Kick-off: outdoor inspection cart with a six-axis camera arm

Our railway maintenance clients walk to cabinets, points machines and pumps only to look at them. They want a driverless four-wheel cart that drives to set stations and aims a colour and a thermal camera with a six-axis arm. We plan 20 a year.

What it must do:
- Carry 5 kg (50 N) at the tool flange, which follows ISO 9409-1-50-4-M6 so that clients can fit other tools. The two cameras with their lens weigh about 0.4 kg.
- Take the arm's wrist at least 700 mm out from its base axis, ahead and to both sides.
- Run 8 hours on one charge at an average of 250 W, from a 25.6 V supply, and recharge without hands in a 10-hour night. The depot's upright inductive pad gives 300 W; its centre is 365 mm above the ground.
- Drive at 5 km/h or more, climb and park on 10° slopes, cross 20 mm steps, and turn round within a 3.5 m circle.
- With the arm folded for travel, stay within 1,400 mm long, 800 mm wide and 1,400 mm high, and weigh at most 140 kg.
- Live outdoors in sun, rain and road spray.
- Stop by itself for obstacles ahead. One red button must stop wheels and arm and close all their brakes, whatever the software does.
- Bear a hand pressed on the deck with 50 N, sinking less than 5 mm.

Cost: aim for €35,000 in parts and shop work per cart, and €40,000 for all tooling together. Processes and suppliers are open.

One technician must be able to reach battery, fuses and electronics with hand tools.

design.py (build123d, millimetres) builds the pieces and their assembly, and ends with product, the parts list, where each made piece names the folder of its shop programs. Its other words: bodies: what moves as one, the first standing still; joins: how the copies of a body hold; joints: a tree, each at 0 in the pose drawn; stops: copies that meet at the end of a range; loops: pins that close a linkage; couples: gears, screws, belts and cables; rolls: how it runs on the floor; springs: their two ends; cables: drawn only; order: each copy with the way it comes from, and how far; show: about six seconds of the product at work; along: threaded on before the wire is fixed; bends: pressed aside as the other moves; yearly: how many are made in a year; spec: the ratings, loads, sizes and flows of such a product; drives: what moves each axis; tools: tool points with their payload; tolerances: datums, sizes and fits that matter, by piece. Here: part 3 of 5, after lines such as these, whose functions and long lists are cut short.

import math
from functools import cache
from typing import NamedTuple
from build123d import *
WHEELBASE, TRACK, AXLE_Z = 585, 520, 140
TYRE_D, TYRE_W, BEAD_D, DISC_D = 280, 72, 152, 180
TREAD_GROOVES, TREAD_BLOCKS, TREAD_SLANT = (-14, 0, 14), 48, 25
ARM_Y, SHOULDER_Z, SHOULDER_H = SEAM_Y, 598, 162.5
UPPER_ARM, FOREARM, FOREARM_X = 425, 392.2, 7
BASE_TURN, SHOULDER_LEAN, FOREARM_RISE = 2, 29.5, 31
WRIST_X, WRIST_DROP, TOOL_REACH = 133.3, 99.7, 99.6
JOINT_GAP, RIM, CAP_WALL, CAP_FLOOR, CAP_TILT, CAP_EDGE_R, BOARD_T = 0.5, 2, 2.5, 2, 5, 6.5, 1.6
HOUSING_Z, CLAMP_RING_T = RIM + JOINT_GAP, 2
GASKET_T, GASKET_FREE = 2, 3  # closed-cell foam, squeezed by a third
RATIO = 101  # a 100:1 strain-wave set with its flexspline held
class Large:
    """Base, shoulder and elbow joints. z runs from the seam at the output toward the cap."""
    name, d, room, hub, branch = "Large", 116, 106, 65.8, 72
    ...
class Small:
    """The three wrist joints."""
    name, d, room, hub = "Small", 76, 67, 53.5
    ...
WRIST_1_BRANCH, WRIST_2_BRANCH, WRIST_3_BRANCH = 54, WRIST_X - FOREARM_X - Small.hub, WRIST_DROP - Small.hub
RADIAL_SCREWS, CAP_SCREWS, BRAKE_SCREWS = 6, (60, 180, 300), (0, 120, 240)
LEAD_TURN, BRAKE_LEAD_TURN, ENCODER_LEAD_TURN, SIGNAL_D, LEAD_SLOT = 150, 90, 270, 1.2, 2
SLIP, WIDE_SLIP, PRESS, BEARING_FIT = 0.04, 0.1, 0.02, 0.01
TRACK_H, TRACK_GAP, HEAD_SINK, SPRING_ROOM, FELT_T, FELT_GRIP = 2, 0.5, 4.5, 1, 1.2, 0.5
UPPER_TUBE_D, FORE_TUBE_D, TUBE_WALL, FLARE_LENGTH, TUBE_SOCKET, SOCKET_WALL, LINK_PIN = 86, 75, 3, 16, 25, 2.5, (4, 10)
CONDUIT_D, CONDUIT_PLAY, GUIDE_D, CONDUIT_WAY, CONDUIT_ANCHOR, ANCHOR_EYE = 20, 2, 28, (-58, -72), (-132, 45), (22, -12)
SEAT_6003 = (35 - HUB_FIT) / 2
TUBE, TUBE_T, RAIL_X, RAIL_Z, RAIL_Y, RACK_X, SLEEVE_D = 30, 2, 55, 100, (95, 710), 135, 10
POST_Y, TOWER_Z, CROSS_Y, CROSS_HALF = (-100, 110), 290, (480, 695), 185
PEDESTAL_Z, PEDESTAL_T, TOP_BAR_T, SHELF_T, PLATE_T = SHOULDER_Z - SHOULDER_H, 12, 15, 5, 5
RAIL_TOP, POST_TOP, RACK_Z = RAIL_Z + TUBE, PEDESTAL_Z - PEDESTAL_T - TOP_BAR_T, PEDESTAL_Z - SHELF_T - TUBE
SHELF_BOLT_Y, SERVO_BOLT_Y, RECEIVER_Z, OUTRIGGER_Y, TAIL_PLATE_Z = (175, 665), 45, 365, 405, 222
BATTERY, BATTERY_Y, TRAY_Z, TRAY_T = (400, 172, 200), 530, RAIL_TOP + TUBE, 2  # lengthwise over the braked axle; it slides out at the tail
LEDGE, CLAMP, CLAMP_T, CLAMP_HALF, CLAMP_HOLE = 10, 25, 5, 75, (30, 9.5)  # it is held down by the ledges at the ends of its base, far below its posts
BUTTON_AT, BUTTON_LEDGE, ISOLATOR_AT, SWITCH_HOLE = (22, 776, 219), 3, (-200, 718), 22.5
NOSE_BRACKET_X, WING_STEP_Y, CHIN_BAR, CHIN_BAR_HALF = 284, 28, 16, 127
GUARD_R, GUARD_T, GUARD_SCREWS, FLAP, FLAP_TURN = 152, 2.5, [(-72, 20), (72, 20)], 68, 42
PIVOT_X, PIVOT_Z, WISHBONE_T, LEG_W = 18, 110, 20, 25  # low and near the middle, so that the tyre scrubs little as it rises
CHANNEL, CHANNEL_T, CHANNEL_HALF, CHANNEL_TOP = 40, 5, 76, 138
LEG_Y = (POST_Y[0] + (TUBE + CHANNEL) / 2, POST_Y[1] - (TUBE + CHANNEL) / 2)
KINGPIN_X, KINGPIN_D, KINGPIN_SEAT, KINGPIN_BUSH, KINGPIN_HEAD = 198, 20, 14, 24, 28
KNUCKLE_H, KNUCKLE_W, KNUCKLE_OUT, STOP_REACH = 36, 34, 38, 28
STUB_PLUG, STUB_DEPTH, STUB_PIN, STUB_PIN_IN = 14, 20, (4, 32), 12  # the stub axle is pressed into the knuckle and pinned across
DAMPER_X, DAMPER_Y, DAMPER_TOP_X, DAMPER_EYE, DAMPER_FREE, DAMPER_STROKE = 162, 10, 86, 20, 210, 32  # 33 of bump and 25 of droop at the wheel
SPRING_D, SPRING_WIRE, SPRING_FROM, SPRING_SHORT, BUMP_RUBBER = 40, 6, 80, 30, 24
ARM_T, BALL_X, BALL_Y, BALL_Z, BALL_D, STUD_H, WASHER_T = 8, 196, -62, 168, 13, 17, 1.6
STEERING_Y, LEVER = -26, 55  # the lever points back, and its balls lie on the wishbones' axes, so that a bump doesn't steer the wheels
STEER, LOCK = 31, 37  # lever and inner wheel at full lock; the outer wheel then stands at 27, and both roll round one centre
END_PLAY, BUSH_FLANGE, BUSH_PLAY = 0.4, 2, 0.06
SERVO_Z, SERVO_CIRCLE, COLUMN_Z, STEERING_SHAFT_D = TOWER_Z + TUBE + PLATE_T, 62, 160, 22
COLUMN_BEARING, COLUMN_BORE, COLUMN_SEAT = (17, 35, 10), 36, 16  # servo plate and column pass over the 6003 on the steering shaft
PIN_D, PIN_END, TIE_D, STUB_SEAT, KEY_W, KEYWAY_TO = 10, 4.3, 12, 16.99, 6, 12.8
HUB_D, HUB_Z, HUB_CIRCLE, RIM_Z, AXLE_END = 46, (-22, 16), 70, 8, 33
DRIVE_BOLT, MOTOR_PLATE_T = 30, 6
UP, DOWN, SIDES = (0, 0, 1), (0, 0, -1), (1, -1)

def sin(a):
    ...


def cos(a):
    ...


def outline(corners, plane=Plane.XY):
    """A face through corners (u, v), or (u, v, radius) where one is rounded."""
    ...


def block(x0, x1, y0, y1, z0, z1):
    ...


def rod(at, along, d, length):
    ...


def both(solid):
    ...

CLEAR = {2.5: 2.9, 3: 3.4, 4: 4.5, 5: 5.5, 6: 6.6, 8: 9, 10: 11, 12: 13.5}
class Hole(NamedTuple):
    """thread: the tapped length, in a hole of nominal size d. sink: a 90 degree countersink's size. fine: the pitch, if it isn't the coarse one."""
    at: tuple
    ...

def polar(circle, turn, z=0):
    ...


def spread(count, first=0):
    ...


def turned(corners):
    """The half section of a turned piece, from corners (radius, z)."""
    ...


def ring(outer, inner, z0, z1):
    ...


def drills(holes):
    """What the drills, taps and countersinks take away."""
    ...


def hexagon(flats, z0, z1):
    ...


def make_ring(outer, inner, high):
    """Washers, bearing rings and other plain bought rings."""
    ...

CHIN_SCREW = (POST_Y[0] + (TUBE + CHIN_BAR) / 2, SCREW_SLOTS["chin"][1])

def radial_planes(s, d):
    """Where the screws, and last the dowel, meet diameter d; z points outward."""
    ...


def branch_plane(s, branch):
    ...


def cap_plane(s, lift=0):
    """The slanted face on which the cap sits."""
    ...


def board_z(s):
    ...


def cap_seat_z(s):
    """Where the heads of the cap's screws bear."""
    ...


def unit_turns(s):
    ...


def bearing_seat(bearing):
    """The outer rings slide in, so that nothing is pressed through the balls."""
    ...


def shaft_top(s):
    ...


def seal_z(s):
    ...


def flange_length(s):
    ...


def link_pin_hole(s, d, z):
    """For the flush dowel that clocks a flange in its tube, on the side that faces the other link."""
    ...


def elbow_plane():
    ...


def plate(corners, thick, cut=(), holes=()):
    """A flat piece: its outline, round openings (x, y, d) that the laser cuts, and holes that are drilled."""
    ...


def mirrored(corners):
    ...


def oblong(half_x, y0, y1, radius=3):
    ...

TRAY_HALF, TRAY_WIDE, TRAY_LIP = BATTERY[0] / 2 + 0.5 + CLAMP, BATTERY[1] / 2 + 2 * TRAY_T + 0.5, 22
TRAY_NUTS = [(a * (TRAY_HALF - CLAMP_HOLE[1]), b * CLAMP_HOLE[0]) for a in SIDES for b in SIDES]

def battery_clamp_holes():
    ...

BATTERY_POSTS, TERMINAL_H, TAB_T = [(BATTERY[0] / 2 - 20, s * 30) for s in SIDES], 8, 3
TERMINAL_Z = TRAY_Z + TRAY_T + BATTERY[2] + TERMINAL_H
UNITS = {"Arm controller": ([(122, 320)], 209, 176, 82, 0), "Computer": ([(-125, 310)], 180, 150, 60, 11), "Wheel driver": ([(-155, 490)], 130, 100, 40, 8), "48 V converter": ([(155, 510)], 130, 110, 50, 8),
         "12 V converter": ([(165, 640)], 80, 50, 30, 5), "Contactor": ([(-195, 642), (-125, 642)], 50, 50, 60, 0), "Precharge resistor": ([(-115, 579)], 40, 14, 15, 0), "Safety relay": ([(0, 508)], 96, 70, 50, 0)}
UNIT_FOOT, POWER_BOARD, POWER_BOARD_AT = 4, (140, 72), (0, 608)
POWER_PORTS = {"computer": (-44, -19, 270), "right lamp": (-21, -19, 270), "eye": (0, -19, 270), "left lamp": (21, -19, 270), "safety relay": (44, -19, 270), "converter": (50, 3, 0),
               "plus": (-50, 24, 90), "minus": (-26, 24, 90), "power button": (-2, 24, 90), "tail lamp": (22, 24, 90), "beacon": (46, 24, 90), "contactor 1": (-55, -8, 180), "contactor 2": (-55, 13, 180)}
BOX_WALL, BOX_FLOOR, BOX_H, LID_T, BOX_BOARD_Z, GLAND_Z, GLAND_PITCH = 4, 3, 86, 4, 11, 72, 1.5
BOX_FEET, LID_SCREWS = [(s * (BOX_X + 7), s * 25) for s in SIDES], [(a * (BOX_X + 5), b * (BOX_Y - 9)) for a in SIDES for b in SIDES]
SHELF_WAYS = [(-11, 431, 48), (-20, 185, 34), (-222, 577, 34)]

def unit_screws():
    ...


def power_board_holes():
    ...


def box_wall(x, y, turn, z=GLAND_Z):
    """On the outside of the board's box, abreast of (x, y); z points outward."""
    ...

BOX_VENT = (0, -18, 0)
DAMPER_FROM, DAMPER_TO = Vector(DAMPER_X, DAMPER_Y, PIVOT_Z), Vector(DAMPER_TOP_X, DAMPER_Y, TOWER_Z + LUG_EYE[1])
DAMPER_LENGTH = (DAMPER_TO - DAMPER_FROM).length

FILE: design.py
DAMPER_SPAN = (DAMPER_FREE - DAMPER_STROKE - DAMPER_LENGTH, DAMPER_FREE - DAMPER_LENGTH)
SPRING_LENGTH, NECK_Y, DAMPER_LUG_Y = DAMPER_LENGTH - SPRING_FROM - SPRING_SHORT, 26, DAMPER_EYE / 2 + END_PLAY
PINS = {"Wishbone pin": CHANNEL / 2, "Upper damper pin": DAMPER_LUG_Y + PLATE_T, "Lower damper pin": NECK_Y}
BUSHES = {"Pivot bush": (PIN_D, 14, 19, 12), "Kingpin bush": (KINGPIN_D, KINGPIN_BUSH, KINGPIN_HEAD, 14)}  # bore, seat, flange, length
STOP_PIN = Vector(KINGPIN_X - PIVOT_X, 0) + Vector(STOP_REACH, (KNUCKLE_W + PIN_D) / 2).rotate(Axis.Z, LOCK)  # the knuckle's back meets it at full lock


def wishbone_holes():
    """Origin on the pivot axis, under the axle."""
    return [Hole((DAMPER_X - PIVOT_X, DAMPER_Y + NECK_Y, 0), (0, -1, 0), PIN_D, 2 * NECK_Y + 2, reamed=True),
            *[Hole((x, y, WISHBONE_T / 2), DOWN, d, WISHBONE_T + 2, reamed=True) for x, y, d in ((KINGPIN_X - PIVOT_X, 0, KINGPIN_SEAT), (STOP_PIN.X, STOP_PIN.Y, PIN_D))],
            *[Hole((0, y - s * LEG_W / 2, 0), (0, s, 0), BUSHES["Pivot bush"][1], LEG_W + 2, reamed=True) for y, s in zip(LEG_Y, SIDES)]]


def wishbone_outline():
    eye, tip, heel, knee, leg = DAMPER_X - PIVOT_X, STOP_PIN.X + 11, -12, 68, LEG_W / 2
    (front, rear), near, far, ear = LEG_Y, DAMPER_Y - NECK_Y, DAMPER_Y + NECK_Y, STOP_PIN.Y + 11
    with BuildSketch() as sketch:
        add(outline([(heel, front - leg, 2), (knee, front - leg, 30), (eye - 16, near, 12), (tip, near, 12), (tip, ear, 10), (eye + 30, ear, 10), (eye + 16, far, 10), (eye - 16, far, 12), (knee, rear + leg, 30),
                     (heel, rear + leg, 2), (heel, rear - leg, 2), (knee - 9, rear - leg, 15), (eye - 27, DAMPER_Y, 15), (knee - 9, front + leg, 15), (heel, front + leg, 2)]))
        with Locations((eye - 2, DAMPER_Y)):
            RectangleRounded(30, 2 * DAMPER_LUG_Y, 3, mode=Mode.SUBTRACT)
    return sketch.face()


def make_wishbone():
    """The left one; turned over, it serves the right."""
    with BuildPart() as part:
        extrude(wishbone_outline(), amount=WISHBONE_T / 2, both=True)
        add(drills(wishbone_holes()), mode=Mode.SUBTRACT)
    return part.part


def make_bush(name):
    bore, outer, flange, length = BUSHES[name]
    r, b = (outer + 2 * PRESS) / 2, (bore + BUSH_PLAY) / 2
    with BuildPart() as part:
        revolve(turned([(b + 0.4, BUSH_FLANGE), (flange / 2, BUSH_FLANGE), (flange / 2, 0), (r, 0), (r, 1 - length), (r - 0.4, -length), (b, -length), (b, BUSH_FLANGE - 0.4)]), Axis.Z)
    return part.part


def make_pin(name):
    """With a groove for an E-clip at each end; its middle is the origin."""
    grip, end, r = PINS[name] + END_PLAY, PINS[name] + PIN_END, (PIN_D - SLIP) / 2
    half = [(r, grip), (4, grip), (4, grip + 1.05), (r, grip + 1.05), (r, end - 0.8), (r - 0.8, end), (0, end)]
    with BuildPart() as part:
        revolve(turned([*half, *[(x, -z) for x, z in half[::-1]]]), Axis.Z)
    return part.part


def damper_eye(z):
    return rod((0, -DAMPER_EYE / 2, z), (0, 1, 0), DAMPER_EYE, DAMPER_EYE)


PISTON_Z, PISTON_H, DAMPER_BODY = 85, 10, 130


def make_damper_body():
    """z runs from the lower eye to the upper one."""
    low, high = PISTON_Z + DAMPER_SPAN[0], PISTON_Z + PISTON_H + DAMPER_SPAN[1]
    with BuildPart() as part:
        revolve(turned([(0, 6), (7, 6), (7, 22), (11, 26), (11, SPRING_FROM - 4), (SPRING_D / 2 + 1, SPRING_FROM - 4), (SPRING_D / 2 + 1, SPRING_FROM), (11, SPRING_FROM), (11, DAMPER_BODY),
                        (5.03, DAMPER_BODY), (5.03, high), (9, high), (9, low), (0, low)]), Axis.Z)
        add(damper_eye(0))
        add(rod((0, -20, 0), (0, 1, 0), 10.02, 40), mode=Mode.SUBTRACT)
    return part.part


def make_damper_rod():
    seat = DAMPER_LENGTH - SPRING_SHORT
    with BuildPart() as part:
        revolve(turned([(0, PISTON_Z), (8.97, PISTON_Z), (8.97, PISTON_Z + PISTON_H), (5, PISTON_Z + PISTON_H), (5, seat), (SPRING_D / 2 + 1, seat), (SPRING_D / 2 + 1, seat + 4),
                        (7, seat + 7), (7, DAMPER_LENGTH - 6), (0, DAMPER_LENGTH - 6)]), Axis.Z)
        add(damper_eye(DAMPER_LENGTH))
        add(rod((0, -20, DAMPER_LENGTH), (0, 1, 0), 10.02, 40), mode=Mode.SUBTRACT)
    return part.part


def make_spring():
    return make_ring(SPRING_D, SPRING_D - 2 * SPRING_WIRE, SPRING_LENGTH)


KINGPIN_TOP = KNUCKLE_H + 2 * BUSH_FLANGE + END_PLAY


def kingpin_holes():
    """For a bar that holds the pin while its nut is tightened."""
    return [Hole((0, KINGPIN_HEAD / 2, KINGPIN_TOP + 4.5), (0, -1, 0), 5, KINGPIN_HEAD + 2)]


def make_kingpin():
    """z = 0 on the wishbone."""
    r, seat, head, top = (KINGPIN_D - SLIP) / 2, (KINGPIN_SEAT - SLIP) / 2, KINGPIN_HEAD / 2, KINGPIN_TOP
    with BuildPart() as part:
        revolve(turned([(0, top + 9), (head - 0.5, top + 9), (head, top + 8.5), (head, top), (r, top), (r, 0.5), (r - 0.5, 0), (seat, 0), (seat, -17), (seat - 0.5, -17.5), (4.7, -17.5), (4.7, -20.5), (6, -20.5), (6, -35), (5, -36), (0, -36)]), Axis.Z)
        add(drills(kingpin_holes()), mode=Mode.SUBTRACT)
    return part.part


def knuckle_holes():
    """Origin where the axle meets the kingpin's axis; the grease nipple feeds the room between the bushes."""
    return [Hole((0, 0, KNUCKLE_H / 2), DOWN, KINGPIN_BUSH, KNUCKLE_H + 2, reamed=True), Hole((KNUCKLE_OUT - STUB_PIN_IN, KNUCKLE_W / 2, 0), (0, -1, 0), STUB_PIN[0], KNUCKLE_W + 2, reamed=True),
            Hole((KNUCKLE_OUT, 0, 0), (-1, 0, 0), STUB_PLUG, STUB_DEPTH + 0.5, reamed=True), Hole((0, KNUCKLE_W / 2, 0), (0, -1, 0), 6, 10, 8)]


def make_knuckle():
    with BuildPart() as part:
        add(block(-KNUCKLE_W / 2, KNUCKLE_OUT, -KNUCKLE_W / 2, KNUCKLE_W / 2, -KNUCKLE_H / 2, KNUCKLE_H / 2))
        add(drills(knuckle_holes()), mode=Mode.SUBTRACT)
    return part.part


def make_grease_nipple():
    with BuildPart() as part:
        revolve(turned([(0, -5), (3, -5), (3, 3), (2.2, 5), (3.25, 7.5), (2.2, 10), (0, 10)]), Axis.Z)
        add(hexagon(7, 0, 3))
    return part.part


STUB_ROOT = KINGPIN_X + KNUCKLE_OUT - TRACK / 2


def stub_axle_holes():
    return [Hole((STUB_PLUG / 2 + PRESS, 0, STUB_ROOT - STUB_PIN_IN), (-1, 0, 0), STUB_PIN[0], STUB_PLUG + 2, reamed=True)]


def make_stub_axle():
    """In the wheel's frame."""
    (inner, outer), seat, plug, end = HUB_Z, STUB_SEAT / 2, STUB_PLUG / 2 + PRESS, STUB_ROOT - STUB_DEPTH
    with BuildPart() as part:
        revolve(turned([(0, end), (plug - 0.3, end), (plug, end + 0.9), (plug, STUB_ROOT), (11, STUB_ROOT), (11, inner), (seat, inner), (seat, outer - 1), (seat - 0.5, outer - 0.5),
                        (4.7, outer - 0.5), (4.7, outer + 2.5), (6, outer + 2.5), (6, AXLE_END - 1), (5, AXLE_END), (0, AXLE_END)]), Axis.Z)
        add(drills(stub_axle_holes()), mode=Mode.SUBTRACT)
    return part.part


def make_hub_spacer():
    return make_ring(22, 17.5, HUB_Z[1] - HUB_Z[0] - 20)


def make_steering_arm():
    """Welded to the knuckle's front. Seen from above on the left one; turned over, it serves the right."""
    x, root = BALL_X - KINGPIN_X, -KNUCKLE_W / 2
    return plate([(-11, root), (x - 10, BALL_Y - 11, 9), (x + 10, BALL_Y - 11, 9), (19, root)], ARM_T, holes=steering_arm_holes())


def steering_arm_holes():
    return [Hole((BALL_X - KINGPIN_X, BALL_Y, ARM_T), DOWN, 8, ARM_T + 2, reamed=True)]


# ---------------------------------------------------------------- steering
def servo_holes():
    return [Hole(polar(SERVO_CIRCLE, t), UP, 5, 11, 10) for t in spread(4, 45)]


def make_servo_case():
    with BuildPart() as part:
        revolve(turned([(10.03, 0), (38, 0), (38, 36), (32, 36), (32, 74, 4), (0, 74), (0, 20), (12, 20), (12, 14), (10.03, 14)]), Axis.Z)
        add(drills(servo_holes()), mode=Mode.SUBTRACT)
    return part.part


def make_servo_output():
    with BuildPart() as part:
        revolve(turned([(0, -22), (5.5, -22), (5.99, -21.5), (5.99, -3), (10, -3), (10, 14.05), (11.9, 14.05), (11.9, 19.95), (0, 19.95)]), Axis.Z)
        add(rod((-10, 0, -13), (1, 0, 0), 5, 20), mode=Mode.SUBTRACT)
    return part.part


def make_servo_plate():
    """Origin on the servo's axis."""
    bolts = [(a * RAIL_X, b * SERVO_BOLT_Y - STEERING_Y, CLEAR[6]) for a in SIDES for b in SIDES]
    return plate(oblong(RAIL_X + TUBE / 2, -42, SERVO_BOLT_Y - STEERING_Y + 12, 6), PLATE_T, [(0, 0, COLUMN_BORE), *[(*polar(SERVO_CIRCLE, t)[:2], CLEAR[5]) for t in spread(4, 45)], *bolts])


def column_holes():
    return [Hole(polar(SERVO_CIRCLE, t, SERVO_Z - PLATE_T), DOWN, CLEAR[5], 6.5) for t in spread(4, 45)]


def make_steering_column():
    """It slides over the shaft's bearing, whose outer ring is bonded in the seat against the lever's reversing side load."""
    top, seat, bore = SERVO_Z - PLATE_T, bearing_seat(COLUMN_BEARING) / 2, COLUMN_BORE / 2
    with BuildPart() as part:
        revolve(turned([(bore + 0.5, top), (38, top), (38, top - 6), (21, top - 6, 1), (21, COLUMN_Z), (bore, COLUMN_Z), (seat, COLUMN_Z + 0.5), (seat, COLUMN_Z + COLUMN_SEAT),
                        (bore, COLUMN_Z + COLUMN_SEAT + 2), (bore, top - 0.5)]), Axis.Z)
        add(drills(column_holes()), mode=Mode.SUBTRACT)
    return part.part


LEVER_Z, LEVER_FLATS = PIVOT_Z + STUD_H, 12
LEVER_SLOT = (LEVER_FLATS + SLIP, 16.9)


def steering_shaft_holes():
    return [Hole((-11, 0, SERVO_Z - 13), (1, 0, 0), 5, 24, reamed=True), Hole((0, 0, LEVER_Z + 0.3), UP, 6, 16, 13), Hole((0, 0, SERVO_Z - 3), DOWN, 12, 21, reamed=True)]

def make_steering_shaft():
    with BuildPart() as part:
        revolve(turned([(0, LEVER_Z + 0.3), (8.1, LEVER_Z + 0.3), (8.4, LEVER_Z + 0.6), (8.4, COLUMN_Z), (8.505, COLUMN_Z + 1), (8.505, COLUMN_Z + 12), (STEERING_SHAFT_D / 2, COLUMN_Z + 12),
                        (STEERING_SHAFT_D / 2, SERVO_Z - 3), (0, SERVO_Z - 3)]), Axis.Z)
        add([*both(block(LEVER_FLATS / 2, 12, -12, 12, LEVER_Z, LEVER_Z + ARM_T)), *drills(steering_shaft_holes())], mode=Mode.SUBTRACT)
    return part.part


def steering_lever_holes():
    return [Hole((s * PIVOT_X, LEVER, ARM_T), DOWN, 8, ARM_T + 2, reamed=True) for s in SIDES]


def make_steering_lever():
    with BuildPart() as part:
        with BuildSketch():
            add(outline(mirrored([(14, -16, 12), (PIVOT_X + 13, LEVER + 11, 10)])))
            Rectangle(*LEVER_SLOT, mode=Mode.SUBTRACT)
        extrude(amount=ARM_T)
        add(drills(steering_lever_holes()), mode=Mode.SUBTRACT)
    return part.part


INNER_BALL, OUTER_BALL = Vector(PIVOT_X, STEERING_Y + LEVER, PIVOT_Z), Vector(BALL_X, BALL_Y, BALL_Z)
ROD_END, STUD_END, TIE_LENGTH = 36, STUD_H + 19, (OUTER_BALL - INNER_BALL).length


def rod_end_holes():
    return [Hole((ROD_END, 0, 0), (-1, 0, 0), 8, 18, 17)]


@cache
def make_rod_end():
    """The socket of a ball joint; the stud leaves it toward -z."""
    with BuildPart() as part:
        revolve(turned([(0, -3), (9, -3), (10.5, -1.5), (10.5, 10, 6), (0, 10)]), Axis.Z)
        revolve(outline([(9, 0), (9, 2.8), (11, 4.5), (16, 5.5), (ROD_END - 8, 5.5), (ROD_END - 7, 6.5), (ROD_END, 6.5), (ROD_END, 0)]), Axis.X)
        Sphere(BALL_D / 2 + 0.03, mode=Mode.SUBTRACT)
        add(drills(rod_end_holes()), mode=Mode.SUBTRACT)
    return part.part


@cache
def make_rod_end_ball():
    with BuildPart() as part:
        Sphere(BALL_D / 2)
        revolve(turned([(0, 0), (3.5, 0), (3.5, -9), (5, 4 - STUD_H), (4, 4 - STUD_H), (4, 1 - STUD_END), (3, -STUD_END), (0, -STUD_END)]), Axis.Z)
        add(hexagon(12, -STUD_H, 4 - STUD_H))
    return part.part


def tie_rod_holes():
    """For a bar that turns the rod; its threads are right- and left-handed, so that this sets the toe."""
    return [Hole((0, TIE_D / 2, TIE_LENGTH / 2 - ROD_END - 18), (0, -1, 0), 4, TIE_D + 2)]


def make_tie_rod():
    end = TIE_LENGTH / 2 - ROD_END + 14
    half = [(TIE_D / 2, end - 23), (5.5, end - 22.5), (3.1, end - 22.5), (3.1, end - 20), (4, end - 20), (4, end - 0.8), (3.2, end), (0, end)]
    with BuildPart() as part:
        revolve(turned([*half, *[(r, -z) for r, z in half[::-1]]]), Axis.Z)
        add(drills(tie_rod_holes()), mode=Mode.SUBTRACT)
    return part.part


# ---------------------------------------------------------------- wheels and rear drives; z runs outward along the axle from the tyre's middle
def hub_holes():
    return [Hole(polar(HUB_CIRCLE, t, RIM_Z), DOWN, 8, 17, 15.5) for t in spread(4, 45)]


def make_hub(driven):
    (inner, outer), r = HUB_Z, HUB_D / 2
    bore = [(10, inner + 0.5), (10.5, inner)] if driven else [(SEAT_6003, outer - 10), (15.5, outer - 10), (15.5, inner + 10), (SEAT_6003, inner + 10), (SEAT_6003, inner + 0.5), (18, inner)]
    mouth = 10 if driven else SEAT_6003
    with BuildPart() as part:
        revolve(turned([*bore, (r, inner), (r, RIM_Z - 13, 1), (45, RIM_Z - 13), (45, RIM_Z), (r, RIM_Z), (r, outer - 1), (r - 1, outer), (mouth + 0.5, outer), (mouth, outer - 0.5)]), Axis.Z)
        add(drills(hub_holes()), mode=Mode.SUBTRACT)
        if driven:
            add(block(0, KEYWAY_TO, -KEY_W / 2, KEY_W / 2, inner, outer), mode=Mode.SUBTRACT)  # keyway to DIN 6885, 6 x 6
    return part.part


CLIP_R, CLIP_W = 58, 24


def make_rim():
    r = BEAD_D / 2
    with BuildPart() as part:
        revolve(turned([(HUB_D / 2 + 0.1, RIM_Z), (r - 3, RIM_Z), (r - 3, -30), (r + 8.5, -30), (r + 8.5, -27), (r, -27), (r, 27), (r + 8.5, 27), (r + 8.5, 30), (r - 3, 30), (r - 3, RIM_Z + 3), (HUB_D / 2 + 0.1, RIM_Z + 3)]), Axis.Z)
        add([*[rod(polar(HUB_CIRCLE, t, RIM_Z), UP, CLEAR[8], 3) for t in spread(4, 45)], *[block(CLIP_R - 7, CLIP_R, -CLIP_W / 2 - 0.3, CLIP_W / 2 + 0.3, RIM_Z, RIM_Z + 3).rotate(Axis.Z, t) for t in spread(4)]], mode=Mode.SUBTRACT)
    return part.part


def make_hub_disc():
    """Four sprung legs hook behind the rim's centre on 45 degree ramps, and a blade in the recess behind its edge levers the disc off."""
    r, x = DISC_D / 2, CLIP_R - 0.1
    leg = Solid.extrude(outline([(x - 3, 36), (x - 3, RIM_Z - 5), (x - 0.8, RIM_Z - 5), (x + 0.7, RIM_Z - 1.5), (x + 0.7, RIM_Z - 0.8), (x, RIM_Z - 0.1), (x, 36)], Plane.XZ.offset(CLIP_W / 2)), (0, CLIP_W, 0))
    with BuildPart() as part:
        revolve(turned([(0, 39), (r - 25, 38.5, 300), (r, 37.5, 3.5), (r, 33), (r - 7, 33), (r - 7, 30), (r - 10, 30), (r - 10, 35.3), (0, 36.5)]), Axis.Z)
        add([leg.rotate(Axis.Z, t) for t in spread(4)])
        add(block(r - 12, r, -CLIP_W / 2, CLIP_W / 2, 30, 35), mode=Mode.SUBTRACT)
    return part.part


DRIVE_FACE = CROSS_HALF - TRACK / 2


def drive_holes():
    return [Hole((a * DRIVE_BOLT, b * DRIVE_BOLT, DRIVE_FACE), DOWN, 8, 16, 15) for a in SIDES for b in SIDES]


def make_drive_case(side):
    """Bevel gear case with its motor, brake and encoder pointing forward, and its freewheel lever under the tail."""
    z = DRIVE_FACE - 44
    with BuildPart() as part:
        add(block(-50, 50, -45, 108, DRIVE_FACE - 88, DRIVE_FACE))
        fillet(part.edges().filter_by(Axis.Z), 18)
        add([rod((0, 0, DRIVE_FACE), UP, 36, 30), rod((-45 * side, 68, z), (-side, 0, 0), 84, 130), rod((-175 * side, 68, z), (-side, 0, 0), 70, 30)])
        add([rod((45 * side, -28, z), (side, 0, 0), 18, 12), rod((55 * side, -28, z), (side, -0.4, 0), 8, 28), rod((75 * side, -36, z), (side, -0.4, 0), 16, 16)])
        add([rod((0, 0, DRIVE_FACE - 30), UP, 26.06, 60), rod((0, 0, DRIVE_FACE - 40), UP, 44, 10), *drills(drive_holes())], mode=Mode.SUBTRACT)
    return part.part


def key_sketch():
    with BuildSketch() as sketch:
        SlotOverall(28, KEY_W)
    return Plane((6.5, 0, -3), x_dir=UP, z_dir=(1, 0, 0)) * sketch.face()


def make_drive_shaft():
    inner, outer = HUB_Z
    with BuildPart() as part:
        revolve(turned([(0, DRIVE_FACE - 39.95), (21.9, DRIVE_FACE - 39.95), (21.9, DRIVE_FACE - 30.05), (13, DRIVE_FACE - 30.05), (13, inner), (9.99, inner), (9.99, outer - 1), (6, outer - 1), (6, AXLE_END + 1), (0, AXLE_END + 1)]), Axis.Z)
        extrude(key_sketch(), amount=6, dir=(1, 0, 0), mode=Mode.SUBTRACT)
    return part.part


def make_key():
    with BuildPart() as part:
        extrude(key_sketch(), amount=6, dir=(1, 0, 0))
    return part.part


@cache
def make_tyre():
    """z runs outward along the axle."""
    r, w, bead = TYRE_D / 2, TYRE_W / 2, BEAD_D / 2
    half = [(bead, 27), (bead + 9, 27), (bead + 14, 32), (r - 32, w + 1, 40), (r - 7, w - 6, 16), (r - 0.5, 10, 30)]
    inner = [(bead, 21), (bead + 10, 21), (r - 32, w - 6, 20), (r - 11, w - 14, 10)]
    flipped = lambda corners: [(c[0], -c[1], *c[2:]) for c in corners[::-1]]
    with BuildPart() as part:
        revolve(turned([*half, (r, 3), (r, -3), *flipped(half), *flipped(inner)[::-1], *inner[::-1]]), Axis.Z)
        add([ring(TYRE_D + 2, TYRE_D - 9, z - 1.2, z + 1.2) for z in TREAD_GROOVES], mode=Mode.SUBTRACT)
        slant = Plane((0, 0, 0), x_dir=(1, 0, 0), z_dir=(0, -cos(TREAD_SLANT), sin(TREAD_SLANT)))
        notch = Solid.extrude(outline([(r - 3.5, 4), (r + 2, 4), (r + 2, w + 6), (r - 19, w + 6), (r - 10, w - 6), (r - 5.5, 18)], slant), (0, 3.5, 0))
        add([notch.rotate(Axis.X, flip).rotate(Axis.Z, t + flip / TREAD_BLOCKS) for t in spread(TREAD_BLOCKS) for flip in (0, 180)], mode=Mode.SUBTRACT)
    return part.part


# ---------------------------------------------------------------- where every copy lies, what it moves with, and how it goes in
places, bodies, joins, joints, loops, couples, drives, springs, stops, bends = {}, {"frame": []}, [], [], [], [], [], [], [], []
X, Y, Z = Vector(1, 0, 0), Vector(0, 1, 0), Vector(0, 0, 1)


def frame(origin, z=Z, x=None):
    return Plane(origin, x_dir=x, z_dir=z).location


def point(at, *xyz):
    return (at * Pos(*xyz)).position


def way(at, *xyz):
    return point(at, *xyz) - at.position


def put(piece, body, at=Location()):
    places.setdefault(piece, []).append(at)
    name = f"{piece}-{len(places[piece])}"
    bodies.setdefault(body, []).append(name)
    return name


def step(names, direction=None, travel=0):
    names = [names] if isinstance(names, str) else list(names)
    return {"put": names, "from": list(direction), "travel": travel} if travel else {"put": names}


def group(name, steps, direction, travel):
    return [{"group": name, "steps": steps}, step("@" + name, direction, travel)]


def driven_in(piece, body, wheres, travel=45):
    """Screws, nuts and pins, each along its own axis. Screws in tapped holes, and dowels, are set with locking compound"""
    steps = []
    for at in wheres:
        name, axis = put(piece, body, at), way(at, 0, 0, 1)
        if steps and (Vector(steps[-1]["from"]) - axis).length < 1e-6:
            steps[-1]["put"].append(name)
        else:
            steps.append(step(name, axis, travel))
    return steps


def joined(how, one, *others):
    joins.extend([one, other, how] for other in others)
    return one


def hinge(name, on, moves, at, axis, span=None, kind="hinge"):
    joints.append({"name": name, "type": kind, "on": on, "moves": moves, "at": list(at), "axis": list(axis), **({"range": list(span)} if span else {})})


FLIP = Rot(180, 0, 0)
TRAY_AT = Pos(0, BATTERY_Y, TRAY_Z) * Rot(0, 0, 90)
RADAR_AT = frame((0, CHIN_SCREW[0] - CHIN_BAR / 2, CHIN_SCREW[1]), -Y, X)


def turned_over(s):
    """From a left piece to the same piece on side s."""
    return Rot(0, 90 - 90 * s, 0)


def lay_frame():
    tube = lambda name, origin, z, x: put(name, "frame", frame(origin, z, x))
    rails = [tube("Rail", (s * RAIL_X, RAIL_Y[0], RAIL_Z + TUBE / 2), Y, -X) for s in SIDES]
    channels = [put("Pivot lug", "frame", Pos(0, y, CHANNEL_TOP) * FLIP) for y in LEG_Y]
    rear = [joined("weld", tube("Rear post", (s * RAIL_X, POST_Y[1], RAIL_TOP), Z, X), rail) for s, rail in zip(SIDES, rails)]
    towers = [joined("weld", tube("Tower tube", (s * RAIL_X, POST_Y[0] + TUBE / 2, TOWER_Z + TUBE / 2), Y, -X), post) for s, post in zip(SIDES, rear)]
    front = [joined("weld", tube("Front post", (s * RAIL_X, POST_Y[0], RAIL_Z), Z, X), tower) for s, tower in zip(SIDES, towers)]
    cross = [joined("weld", tube("Cross tube", (-CROSS_HALF, y, RAIL_TOP + TUBE / 2), X, -Y), *rails) for y in CROSS_Y]
    bars = [joined("weld", put("Top bar", "frame", Pos(0, y, POST_TOP)), *posts) for y, posts in zip(POST_Y, (front, rear))]
    steps = [step(rails), step(rear, UP, 60), step([joined("weld", channels[1], *rails), *towers], -Y, 40), step(front, -Y, 40),
             step([joined("weld", channels[0], *front), joined("weld", put("Chin bar", "frame", Pos(0, *CHIN_SCREW)), *front)], Y, 40), step(cross, UP, 60), step(bars, UP, 40)]
    plugs = []
    for s, rail, post, tower in zip(SIDES, rails, front, towers):
        rack = joined("weld", tube("Rack post", (s * RACK_X, CROSS_Y[1], RAIL_TOP + TUBE), Z, X), cross[1])
        tie = joined("weld", tube("Rail tie", (s * (RAIL_X + TUBE / 2), CROSS_Y[1], RACK_Z + TUBE / 2), s * X, -s * Y), rack)
        top = joined("weld", tube("Rack rail", (s * RAIL_X, POST_Y[1] + TUBE / 2, RACK_Z + TUBE / 2), Y, -X), tie, bars[1])
        lugs = [joined("weld", put("Damper lug", "frame", frame((s * (RAIL_X + TUBE / 2), DAMPER_Y + k * (DAMPER_LUG_Y + PLATE_T / 2) + s * PLATE_T / 2, TOWER_Z), -s * Y, s * X)), tower) for k in SIDES]
        sleeves = [[joined("weld", put("Crush sleeve", "frame", frame((s * RAIL_X, y, z), along)), on) for on, y, z in spots]
                   for along, spots in ((Y, [(post, POST_Y[0] - TUBE / 2, RECEIVER_Z)]), (Z, [*[(tower, k * SERVO_BOLT_Y, TOWER_Z) for k in SIDES], *[(top, y, RACK_Z) for y in SHELF_BOLT_Y]]))]
        motor = joined("weld", put("Motor plate", "frame", frame((s * (CROSS_HALF + MOTOR_PLATE_T / 2) - MOTOR_PLATE_T / 2, WHEELBASE, AXLE_Z), X, Y)), *cross)
        tail = joined("weld", put("Tail plate", "frame", Pos(0, 0, TAIL_PLATE_Z + PLATE_T * (s < 0)) * turned_over(s)), rack)
        steps += [step(rack, UP, 40), step(tie, UP, 40), step(top, UP, 60), step(lugs, s * X, 40), step(motor, s * X, 40), step(tail, Y, 60), step(sleeves[0], -Y, 40), step(sleeves[1], UP, 40)]
        ends = [(post, (RAIL_X, POST_Y[0], RAIL_Z), -Z, X), (rail, (RAIL_X, RAIL_Y[1], RAIL_Z + TUBE / 2), Y, X), (top, (RAIL_X, RAIL_Y[1], RACK_Z + TUBE / 2), Y, X), (tie, (RACK_X + TUBE / 2, CROSS_Y[1], RACK_Z + TUBE / 2), s * X, Y)]
        plugs += [step(joined("press", put("Tube plug", "frame", frame((s * x, y, z), out, across_)), on), out, 15) for on, (x, y, z), out, across_ in ends]
    tray = joined("weld", put("Battery tray", "frame", TRAY_AT), *cross)
    nuts = [joined("press", put("Clinch nut M5", "frame", TRAY_AT * Pos(x, y) * FLIP), tray) for x, y in TRAY_NUTS]
    return [*steps, step(joined("weld", put("Outrigger", "frame", Pos(0, 0, RAIL_TOP)), *rails), UP, 60),
            {"group": "tray", "steps": [step(tray), step(nuts, DOWN, 10)]}, {"put": ["@tray"], "path": [[0, 0, 5], [0, 480, 0]]}, *plugs]


def pinned(name, body, at, side=-Y, clips=UP):
    """A pin along y with its two E-clips."""
    where = frame(at, side, -Vector(clips))
    return [step(put(name, body, where), side, 2 * PINS[name] + 12), step([put("E-clip", body, where * Pos(0, 0, k * (PINS[name] + END_PLAY + 0.525) - 0.5)) for k in SIDES], clips, 20)]


def nutted(body, at):
    return [*driven_in("Small washer M12", body, [at], 25), *driven_in("Lock nut M12", body, [at * Pos(0, 0, 2)], 25)]


def lay_steering():
    """The bearing is pressed on the bare shaft, which stands on the anvil. The finished gear comes down on the tie rods' inner studs."""
    lever, at = "steering lever", Pos(0, STEERING_Y)
    here = lambda piece, body, z=0: put(piece, body, at * Pos(0, 0, z))
    case, output = here("Servo case", "frame", SERVO_Z), here("Servo output", lever, SERVO_Z)
    shaft, column = here("Steering shaft", lever), here("Steering column", "frame")
    rings = [joined("press", here("Bearing 6003 inner", lever, COLUMN_Z + 2), shaft), joined("glue", here("Bearing 6003 outer", "frame", COLUMN_Z + 2), column)]  # anaerobic retaining compound
    steps = [step([case, output]), *group("steering shaft", [step(shaft), step(rings, DOWN, 50)], DOWN, 30),
             step(joined("press", put("Dowel 5x22", lever, at * frame((-11, 0, SERVO_Z - 13), X)), shaft), X, 30),
             step(here("Servo plate", "frame", SERVO_Z - PLATE_T), DOWN, 220), step(column, DOWN, 220),
             *driven_in("Screw M5x20", "frame", [at * Pos(polar(SERVO_CIRCLE, t, SERVO_Z - PLATE_T - 6)) * FLIP for t in spread(4, 45)]),
             step(here("Steering lever", lever, LEVER_Z), DOWN, 20), step(here("Wide washer M6", lever, LEVER_Z - WASHER_T), DOWN, 20),
             *driven_in("Screw M6x12", lever, [at * Pos(0, 0, LEVER_Z - WASHER_T) * FLIP])]
    spots = [(a * RAIL_X, b * SERVO_BOLT_Y) for a in SIDES for b in SIDES]
    hinge("steering", "frame", lever, (0, STEERING_Y, LEVER_Z), -Z, (-STEER, STEER))
    drives.append({"joint": "steering", "by": [case, output], "rated": 20, "peak": 30, "speed": 60})
    return [*group("steering gear", steps, UP, 340), *driven_in("Screw M6x45", "frame", [Pos(x, y, SERVO_Z) for x, y in spots], 60),
            *[{"put": [put("Lock nut M6", "frame", Pos(x, y, TOWER_Z) * FLIP)], "path": [[0, 0, -25], [4 * x, 0, 0]]} for x, y in spots],
            {"put": [put("Lock nut M8", lever, at * Pos(0, 0, LEVER_Z) * Pos(h.at)) for h in steering_lever_holes()], "path": [[0, 0, 25], [0, 250, 0]]}]


def wheel_frame(s, y):
    return frame((s * TRACK / 2, y, AXLE_Z), s * X, s * Y)


def lay_corner(s, side):
    arm, knuckle, wheel, top, low = (f"{side} {part}" for part in ("wishbone", "knuckle", "front wheel", "damper rod", "damper body"))
    pivot, king = Vector(s * PIVOT_X, 0, PIVOT_Z), Pos(s * KINGPIN_X, 0, AXLE_Z) * turned_over(s)
    bone = put("Wishbone", arm, Pos(pivot) * turned_over(s))
    bushes = [step([joined("press", put("Pivot bush", arm, frame(pivot + Y * (y + k * LEG_W / 2), k * Y)), bone) for y in LEG_Y], k * Y, 20) for k in SIDES]
    stop = joined("press", put("Dowel 10x30", arm, Pos(pivot + (s * STOP_PIN.X, STOP_PIN.Y, -WISHBONE_T / 2))), bone)
    start, end = (Vector(s * p.X, p.Y, p.Z) for p in (DAMPER_FROM, DAMPER_TO))
    along = (end - start).normalized()
    strut = frame(start, along, Y.cross(along))
    parts = [put("Damper body", low, strut), put("Damper rod", top, strut), put("Bump rubber", top, strut * Pos(0, 0, DAMPER_LENGTH - SPRING_SHORT - BUMP_RUBBER))]
    coil = put("Coil spring", low, strut * Pos(0, 0, SPRING_FROM))
    steps = [step([*parts, coil], s * X, 80), *pinned("Upper damper pin", "frame", end), *group(arm, [step(bone), *bushes, step(stop, UP, 30)], DOWN, 100),
             *[item for y, k in zip(LEG_Y, SIDES) for item in pinned("Wishbone pin", "frame", pivot + Y * y, -k * Y, DOWN)], *pinned("Lower damper pin", arm, start)]

    block_, axle = put("Knuckle", knuckle, king), wheel_frame(s, 0)
    stub, hub = joined("press", put("Stub axle", knuckle, axle), block_), put("Front hub", wheel, axle)
    lever = joined("weld", put("Steering arm", knuckle, Pos(s * KINGPIN_X, 0, BALL_Z - STUD_H - ARM_T * (s > 0)) * turned_over(s)), block_)
    cross_pin = joined("press", put("Dowel 4x32", knuckle, king * frame((KNUCKLE_OUT - STUB_PIN_IN, -STUB_PIN[1] / 2, 0), Y)), block_)
    knuckle_steps = [step(block_), step(lever, -Y, 20), step(stub, s * X, 40), step(cross_pin, Y, 40), *driven_in("Grease nipple", knuckle, [king * frame((0, KNUCKLE_W / 2, 0), Y)], 20),
                     *[step(joined("press", put("Kingpin bush", knuckle, frame(king.position + k * Z * KNUCKLE_H / 2, k * Z)), block_), k * Z, 30) for k in SIDES]]
    steps += [*group(knuckle, knuckle_steps, UP, 60), step(put("Kingpin", arm, Pos(s * KINGPIN_X, 0, PIVOT_Z + WISHBONE_T / 2)), UP, 100),
              *nutted(arm, Pos(s * KINGPIN_X, 0, PIVOT_Z - WISHBONE_T / 2) * FLIP)]
    bearing = lambda z, k: step([put("Bearing 6003 inner", knuckle, axle * Pos(0, 0, z)), joined("press", put("Bearing 6003 outer", wheel, axle * Pos(0, 0, z)), hub)], k * s * X, 20)
    steps += [*group(side + " hub", [step(hub), bearing(HUB_Z[0], -1), step(put("Hub spacer", knuckle, axle * Pos(0, 0, HUB_Z[0] + 10)), s * X, 40), bearing(HUB_Z[1] - 10, 1)], s * X, 70),
              *nutted(knuckle, axle * Pos(0, 0, HUB_Z[1]))]

    # The damper's own stops limit wishbone and damper eyes, and the stop pins the kingpins; they have no range of their own
    hinge(arm, "frame", arm, pivot, -s * Y)
    hinge(side + " damper top", "frame", top, end, Y)
    hinge(side + " damper", top, low, start, -along, DAMPER_SPAN, "slide")
    hinge(side + " kingpin", arm, knuckle, king.position, Z)
    hinge(wheel, knuckle, wheel, axle.position, X)
    loops.append({"between": [low, arm], "at": list(start), "axis": list(Y)})
    springs.append({"copy": coil, "from": [low, list(point(strut, 0, 0, SPRING_FROM))], "to": [top, list(point(strut, 0, 0, SPRING_FROM + SPRING_LENGTH))]})
    stops.append({"joint": "steering", "at": s * STEER, "between": [block_, stop]})
    bends.append([parts[2], parts[0]])
    return steps


def lay_tie_rod(s, side):
    link, knuckle, lever = f"{side} tie rod", f"{side} knuckle", "steering lever"
    inner, outer = (Vector(s * p.X, p.Y, p.Z) for p in (INNER_BALL, OUTER_BALL))
    along = (outer - inner).normalized()
    parts, up = [step(put("Tie rod", link, frame((inner + outer) / 2, along)))], along.cross(Z).cross(along)
    for at, k, body, nut, socket in ((inner, -1, lever, "Left-hand nut M8", "Left-hand rod end"), (outer, 1, knuckle, "Thin nut M8", "Rod end")):
        out = k * along
        parts += [step(put(nut, link, frame(at - out * ROD_END, -out)), out, 30), step([put(socket, link, frame(at, k * up, -out)), put(socket + " ball", body, frame(at, k * Z))], out, 30)]
    hinge(link, lever, link, inner, Z, None, "ball")
    loops.append({"between": [link, knuckle], "type": "ball", "at": list(outer)})
    return [{"group": link, "steps": parts}, {"put": ["@" + link], "path": [[0, 0, 22], list(along * 250)]}, *driven_in("Lock nut M8", knuckle, [Pos(outer - (0, 0, STUD_H + ARM_T)) * FLIP], 20)]


def lay_drive(s, side):
    wheel, axle = f"{side} rear wheel", wheel_frame(s, WHEELBASE)
    unit = [put(f"{side.title()} drive case", "frame", axle), put(f"{side.title()} drive shaft", wheel, axle)]
    hinge(wheel, "frame", wheel, axle.position, X)
    drives.append({"joint": wheel, "by": unit, "rated": 21, "peak": 45, "speed": 684, "brake": True})
    guard = Pos(s * (CROSS_HALF + MOTOR_PLATE_T), WHEELBASE, AXLE_Z)
    return [step(unit, UP, 200), *driven_in("Screw M8x20", "frame", [axle * Pos(h.at) * Pos(0, 0, MOTOR_PLATE_T) for h in drive_holes()]),
            step(put(f"{side.title()} mudguard", "frame", guard), s * X, 40), *driven_in("Button screw M5x8", "frame", [guard * frame((s * GUARD_T, y, z), s * X) for y, z in GUARD_SCREWS], 20),
            step(put("Key", wheel, axle), way(axle, 1, 0, 0), 15), step(put("Rear hub", wheel, axle), s * X, 70), step(put("Washer M12", wheel, axle * Pos(0, 0, HUB_Z[1])), s * X, 30),
            *driven_in("Lock nut M12", wheel, [axle * Pos(0, 0, HUB_Z[1] + 2.5)], 30)]


def lay_wheel(s, y, body):
    axle = wheel_frame(s, y)
    rim, tyre = put("Rim", body, axle), put("Tyre", body, axle)
    return [step([rim, tyre], s * X, 80), *driven_in("Screw M8x16", body, [axle * Pos(polar(HUB_CIRCLE, t, RIM_Z + 3)) for t in spread(4, 45)]),
            step(joined("snap", put("Hub disc", body, axle), rim), s * X, 50)]


BOX_AT = Pos(*POWER_BOARD_AT, PEDESTAL_Z)


def lay_board_box():
    box, lid_at = put("Board box", "frame", BOX_AT), BOX_AT * Pos(0, 0, BOX_H + GASKET_T)
    bosses, lugs = [BOX_AT * Pos(x, y, BOX_BOARD_Z) for x, y in power_board_holes()], [BOX_AT * Pos(x, y, BOX_H) for x, y in LID_SCREWS]
    *glands, vent = (BOX_AT * box_wall(*port_).location for port_ in [*POWER_PORTS.values(), BOX_VENT])
    parts = [step(box), step([joined("press", put(name, "frame", at), box) for name, spots in (("Insert M3", bosses), ("Insert M5", lugs)) for at in spots], UP, 90),
             step(put("Power board", "frame", BOX_AT * Pos(0, 0, BOX_BOARD_Z)), UP, 90), *driven_in("Button screw M3x6", "frame", [at * Pos(0, 0, BOARD_T) for at in bosses], 90),
             *driven_in("Gland M12", "frame", glands, 20), *driven_in("Vent M12", "frame", [vent], 20), *driven_in("Gland nut", "frame", [at * Pos(0, 0, -BOX_WALL) * FLIP for at in [*glands, vent]], 15)]
    lid = put("Box lid", "frame", lid_at)
    gasket = joined("glue", put("Box gasket", "frame", lid_at * Pos(0, 0, -GASKET_FREE)), lid)
    return [*group("board box", parts, UP, 100), *driven_in("Screw M4x8", "frame", [BOX_AT * Pos(x, y, UNIT_FOOT) for x, y in BOX_FEET]),
            *group("box lid", [step(lid), step(gasket, DOWN, 15)], UP, 30), *driven_in("Screw M5x12", "frame", [at * Pos(0, 0, GASKET_T + LID_T) for at in lugs])]


def lay_battery():
    """It slides in under the front clamp. Its posts are wired when it is fast: plus first, and each is booted before the next is touched."""
    def clamp(s):
        at = TRAY_AT * frame((s * TRAY_HALF, 0, TRAY_T + CLAMP), -Z, -s * Y)
        return [step(put("Battery clamp", "frame", at), UP, 30), *driven_in("Screw M5x30", "frame", [at * Pos(h.at) * FLIP for h in battery_clamp_holes()])]

    steps = [*clamp(-1), step(put("Battery", "frame", TRAY_AT * Pos(0, 0, TRAY_T)), Y, 500), *clamp(1)]
    for terminal, boot, (x, y) in zip(("Terminal fuses", "Minus terminal"), ("Plus boot", "Minus boot"), BATTERY_POSTS):
        post = TRAY_AT * Pos(x, y, TERMINAL_Z - TRAY_Z)
        screw = put("Screw M8x12", "frame", post * Pos(0, 0, TAB_T))
        steps += [step(put(terminal, "frame", post), Y, 100), step(screw, UP, 20), {"put": [joined("press", put(boot, "frame", post), screw)], "path": [[0, 0, 9], [0, 100, 0]]}]
    return steps


def lay_electrics():
    isolator, underside = Pos(*ISOLATOR_AT, PEDESTAL_Z), PEDESTAL_Z - PEDESTAL_T
    pedestal, anchor = put("Pedestal plate", "frame", Pos(0, 0, underside)), Pos(*CONDUIT_ANCHOR, underside)
    wings = [step(joined("weld", put("Nose bracket", "frame", frame((s * (NOSE_BRACKET_X - PLATE_T / 2) - PLATE_T / 2, 0, 0), X, Y)), pedestal), s * X, 20) for s in SIDES]
    fittings = [step(joined("glue", put("Conduit guide", "frame", Pos(*CONDUIT_WAY, underside)), pedestal), UP, 30), *driven_in("Gland M12", "frame", [Pos(0, ARM_Y, PEDESTAL_Z)], 20),
                step(put("Conduit clamp", "frame", anchor), DOWN, 20), *driven_in("Screw M5x12", "frame", [anchor * Pos(0, 0, -2) * FLIP], 25)]
    return [*group("pedestal", [step(pedestal), *wings, *fittings], UP, 120), *driven_in("Screw M8x25", "frame", [Pos(s * 20, y, PEDESTAL_Z) for s in SIDES for y in POST_Y]),
            step(put("Shelf", "frame", Pos(0, 0, PEDESTAL_Z - SHELF_T)), UP, 60), *driven_in("Screw M6x45", "frame", [Pos(s * RAIL_X, y, PEDESTAL_Z) for s in SIDES for y in SHELF_BOLT_Y], 60),
            *driven_in("Lock nut M6", "frame", [Pos(s * RAIL_X, y, RACK_Z) * FLIP for s in SIDES for y in SHELF_BOLT_Y], 20),
            # The grommets are folded and pushed in
            {"put": [put(f"Grommet {d}", "frame", Pos(x, y, PEDESTAL_Z - SHELF_T)) for x, y, d in SHELF_WAYS], "in_place": "opened"},
            step(put("Isolator", "frame", isolator * Pos(0, 0, -SHELF_T) * FLIP), DOWN, 45), step(put("Panel nut", "frame", isolator), UP, 40),
            step([put(name, "frame", Pos(x, y, PEDESTAL_Z)) for name in UNITS for x, y in UNITS[name][0]], UP, 100),
            *driven_in("Screw M4x8", "frame", [Pos(x, y, PEDESTAL_Z + UNIT_FOOT) for x, y in unit_screws()]), *lay_board_box()]


def lay_joint(name, s, housing, at, out, body, out_body, span):
    """One arm joint, built aside. at is the housing's place, out that of what the output flange is clocked to.
    Brake hub and wave generator are each pressed on with the shaft's other end on the anvil. The cap goes on when the arm is coupled and the bus is plugged in."""
    rotor, axis, k = name + " rotor", way(at, 0, 0, 1), s.name
    here = lambda piece, on=body, z=0: put(f"{k} {piece}", on, at * Pos(0, 0, z))
    case, plate_, shaft = here("motor case"), here("bearing plate"), here("rotor shaft", rotor)
    stator, magnets = joined("glue", here("stator"), case), joined("glue", here("rotor", rotor), shaft)
    front, rear = ([joined("press", here("bearing inner", rotor, z), shaft), here("bearing outer", body, z)] for z in (s.bearing_z, s.plate_z - 2))
    joined("glue", front[1], case)  # anaerobic retaining compound; the front inner ring is pressed on wet with it too, against the wave generator's thrust
    sleeve = joined("glue", put(f"{k} lead sleeve", body, at * Pos(polar(2 * s.lead_r, LEAD_TURN, s.plate_z - 2))), plate_)
    posts = lambda z: [at * Pos(polar(s.post_circle, t, z)) for t in CAP_SCREWS]
    cartridge = [step(case), step(stator, axis, 40), *group(name + " shaft", [step(shaft), step(magnets, -axis, 80), step(front, -axis, 50), step(rear, axis, 35)], axis, 90),
                 step(here("bearing spring", body, s.plate_z - 2 + s.bearing[2]), axis, 30), *group(name + " plate", [step(plate_), step(sleeve, axis, 15)], axis, 40),
                 *driven_in("Spacer M3x25", body, posts(s.brake_z)), step([here("brake"), joined("press", here("brake disc", rotor), shaft)], axis, 35)]
    wave, cup = joined("press", here("wave generator", rotor), shaft), here("flexspline")
    reducer = [wave, cup, here("output bearing outer"), put(f"{k} output bearing inner", out_body, out), put(f"{k} circular spline", out_body, out)]
    flange = put(f"{k} output flange", out_body, out)
    tube = joined("press", put(f"{k} cable tube", out_body, out), flange)
    on_output = lambda piece, z: put(f"{k} {piece}", out_body, out * Pos(0, 0, z))
    output = [step(flange), step(tube, -axis, s.encoder_top + 10), clocked(s, out, out_body, flange), step(on_output("felt ring", s.web), axis, s.encoder_top), {"put": [on_output("seal", seal_z(s))], "in_place": "opened"}]
    tip, heads = s.encoder_top - s.tube_bearing[2], -2 - CLAMP_RING_T * (s is Large)
    clamp_ring = [step(put("Clamp ring", out_body, out * Pos(0, 0, heads)), -axis, 20)] if s is Large else []
    top, cap = board_z(s) + BOARD_T, here("cap")
    gasket = joined("glue", put(f"{k} gasket", body, at * cap_plane(s, GASKET_T - GASKET_FREE).location), cap)
    steps = [step(put(housing, body, at)), *group(name + " cartridge", cartridge, -axis, 120), step(reducer, -axis, 45),
             *driven_in(f"Screw M{s.unit_screw}x{s.unit_length}", body, [at * Pos(polar(s.unit_circle, t, s.spline_z)) * FLIP for t in unit_turns(s)], 55),
             *group(name + " output", output, -axis, 120), *clamp_ring, *driven_in(f"Screw M{s.out_screw}x{s.out_length}", out_body, [out * Pos(polar(s.out_circle, t, heads)) * FLIP for t in spread(s.out_count)]),
             step(joined("glue", here("motor track", rotor, s.encoder_z + TRACK_GAP), shaft), axis, 30), step(joined("press", on_output("output track", shaft_top(s) + TRACK_GAP), tube), axis, 30),
             step([joined("press", on_output("tube bearing inner", tip), tube), here("tube bearing outer", body, tip)], axis, 20),
             step(here("encoder head"), axis, 35), *driven_in(f"Screw M{s.brake_screw}x{s.brake_length}", body, [at * Pos(polar(s.brake_circle, t, s.encoder_top - HEAD_SINK)) for t in BRAKE_SCREWS]),
             step(here("driver board", z=board_z(s)), axis, 30), *driven_in(f"Spacer M3x{s.top_post}", body, posts(top), 25)]
    closing = [*group(name + " cap", [step(cap), step(gasket, -axis, 25)], axis, 60), *driven_in("Cap screw", body, posts(cap_seat_z(s)), 25)]
    carried = LINKS.index(out_body) < LINKS.index(body)
    hinge(name, *((out_body, body) if carried else (body, out_body)), at.position, axis, span)
    hinge(rotor, body, rotor, at.position, axis)
    couples.append({"follows": rotor, "drive": name, "ratio": -RATIO if carried else RATIO, "between": [wave, cup if carried else reducer[-1]], "unit": True})
    drives.append({"joint": name, "by": [stator, magnets], "rated": s.rated, "peak": s.peak, "speed": 180, "brake": True})
    return {"group": name + " joint", "steps": steps}, flange, closing


def clocked(s, at, body, spigot):
    """The dowel in a coupling's spigot."""
    pin = at * radial_planes(s, s.neck_d - 0.5)[-1].location
    return step(joined("press", put(f"Dowel {s.radial}x{s.radial_length}", body, pin * Pos(0, 0, -s.radial_length)), spigot), way(pin, 0, 0, 1), 20)


def coupled(s, at, body):
    """The screws and band of a coupling; the band is stretched over the joint beside it and slid into place"""
    screws = [at * p.location for p in radial_planes(s, s.neck_d - 0.1)[:-1]]
    return [*driven_in(f"Sunk screw M{s.radial}x{s.radial_length}", body, screws, 20), {"put": [put(f"{s.name} band", body, at)], "in_place": "opened"}]


def lay_link(name, body, tube, d, ends):
    """A tube with a flange bonded and pinned into each end."""
    pipe = put(tube, body, ends[0][2] * Pos(0, 0, FLARE_LENGTH))
    steps = [step(pipe)]
    for piece, s, at in ends:
        flange, hole = joined("glue", put(piece, body, at), pipe), link_pin_hole(s, d - 0.2, flange_length(s) + TUBE_SOCKET / 2)
        pin = joined("press", put("Dowel {}x{}".format(*LINK_PIN), body, at * frame(hole.at, hole.along)), flange)
        steps += [step(flange, way(at, 0, 0, -1), 40), step(pin, -way(at, *hole.along), 20), clocked(s, at, body, flange)]
    return {"group": name, "steps": steps}


# The arm's joints as the controller holds them for travel
BASE = Pos(0, ARM_Y, SHOULDER_Z) * Rot(0, 0, BASE_TURN)
UPPER_WAY, FORE_WAY = Vector(0, sin(SHOULDER_LEAN), cos(SHOULDER_LEAN)), Vector(0, -cos(FOREARM_RISE), sin(FOREARM_RISE))
SHOULDER = X * (Large.hub + Large.branch)
ELBOW = SHOULDER + UPPER_WAY * UPPER_ARM
WRIST_1 = UPPER_WAY * UPPER_ARM + FORE_WAY * FOREARM + X * FOREARM_X
WRIST_2 = WRIST_1 + X * (WRIST_X - FOREARM_X)
WRIST_3 = WRIST_2 - Z * WRIST_DROP
SIZES, BRANCHES = [Large] * 3 + [Small] * 3, [Large.branch] * 3 + [WRIST_1_BRANCH, WRIST_2_BRANCH, WRIST_3_BRANCH]
JOINT_AT = [BASE * frame(centre - z * s.hub, z, x) for s, (centre, z, x) in zip(SIZES, [(Vector(), Z, X), (SHOULDER, X, UPPER_WAY), (ELBOW, X, -UPPER_WAY), (WRIST_1, -X, -FORE_WAY), (WRIST_2, Z, -X), (WRIST_3, Y, Z)])]
NECK_AT = [at * branch_plane(s, branch).location for at, s, branch in zip(JOINT_AT, SIZES, BRANCHES)]

FOOT_AT, ELBOW_AT = Pos(0, ARM_Y, SHOULDER_Z - Large.hub), BASE * frame(ELBOW - X * Large.hub, X, FORE_WAY)
FORE_AT, HEAD_AT = ELBOW_AT * elbow_plane().location, BASE * Pos(WRIST_3 - Y * TOOL_REACH)
OUT_AT = [FOOT_AT, NECK_AT[0], ELBOW_AT, NECK_AT[4], NECK_AT[5], JOINT_AT[5]]
LINKS = ["frame", "shoulder link", "upper arm", "forearm", "wrist 1 link", "wrist 2 link", "tool"]
HOUSED_IN, DRIVEN = [LINKS[k] for k in (1, 2, 2, 3, 4, 5)], [LINKS[k] for k in (0, 1, 3, 4, 5, 6)]
ELBOW_TIE, WRIST_TIE = ELBOW_AT * Pos(0, 0, RIM - Large.neck / 2) * Rot(0, 0, 10), NECK_AT[4] * Pos(0, 0, -Small.neck / 2) * Rot(0, 0, 30)
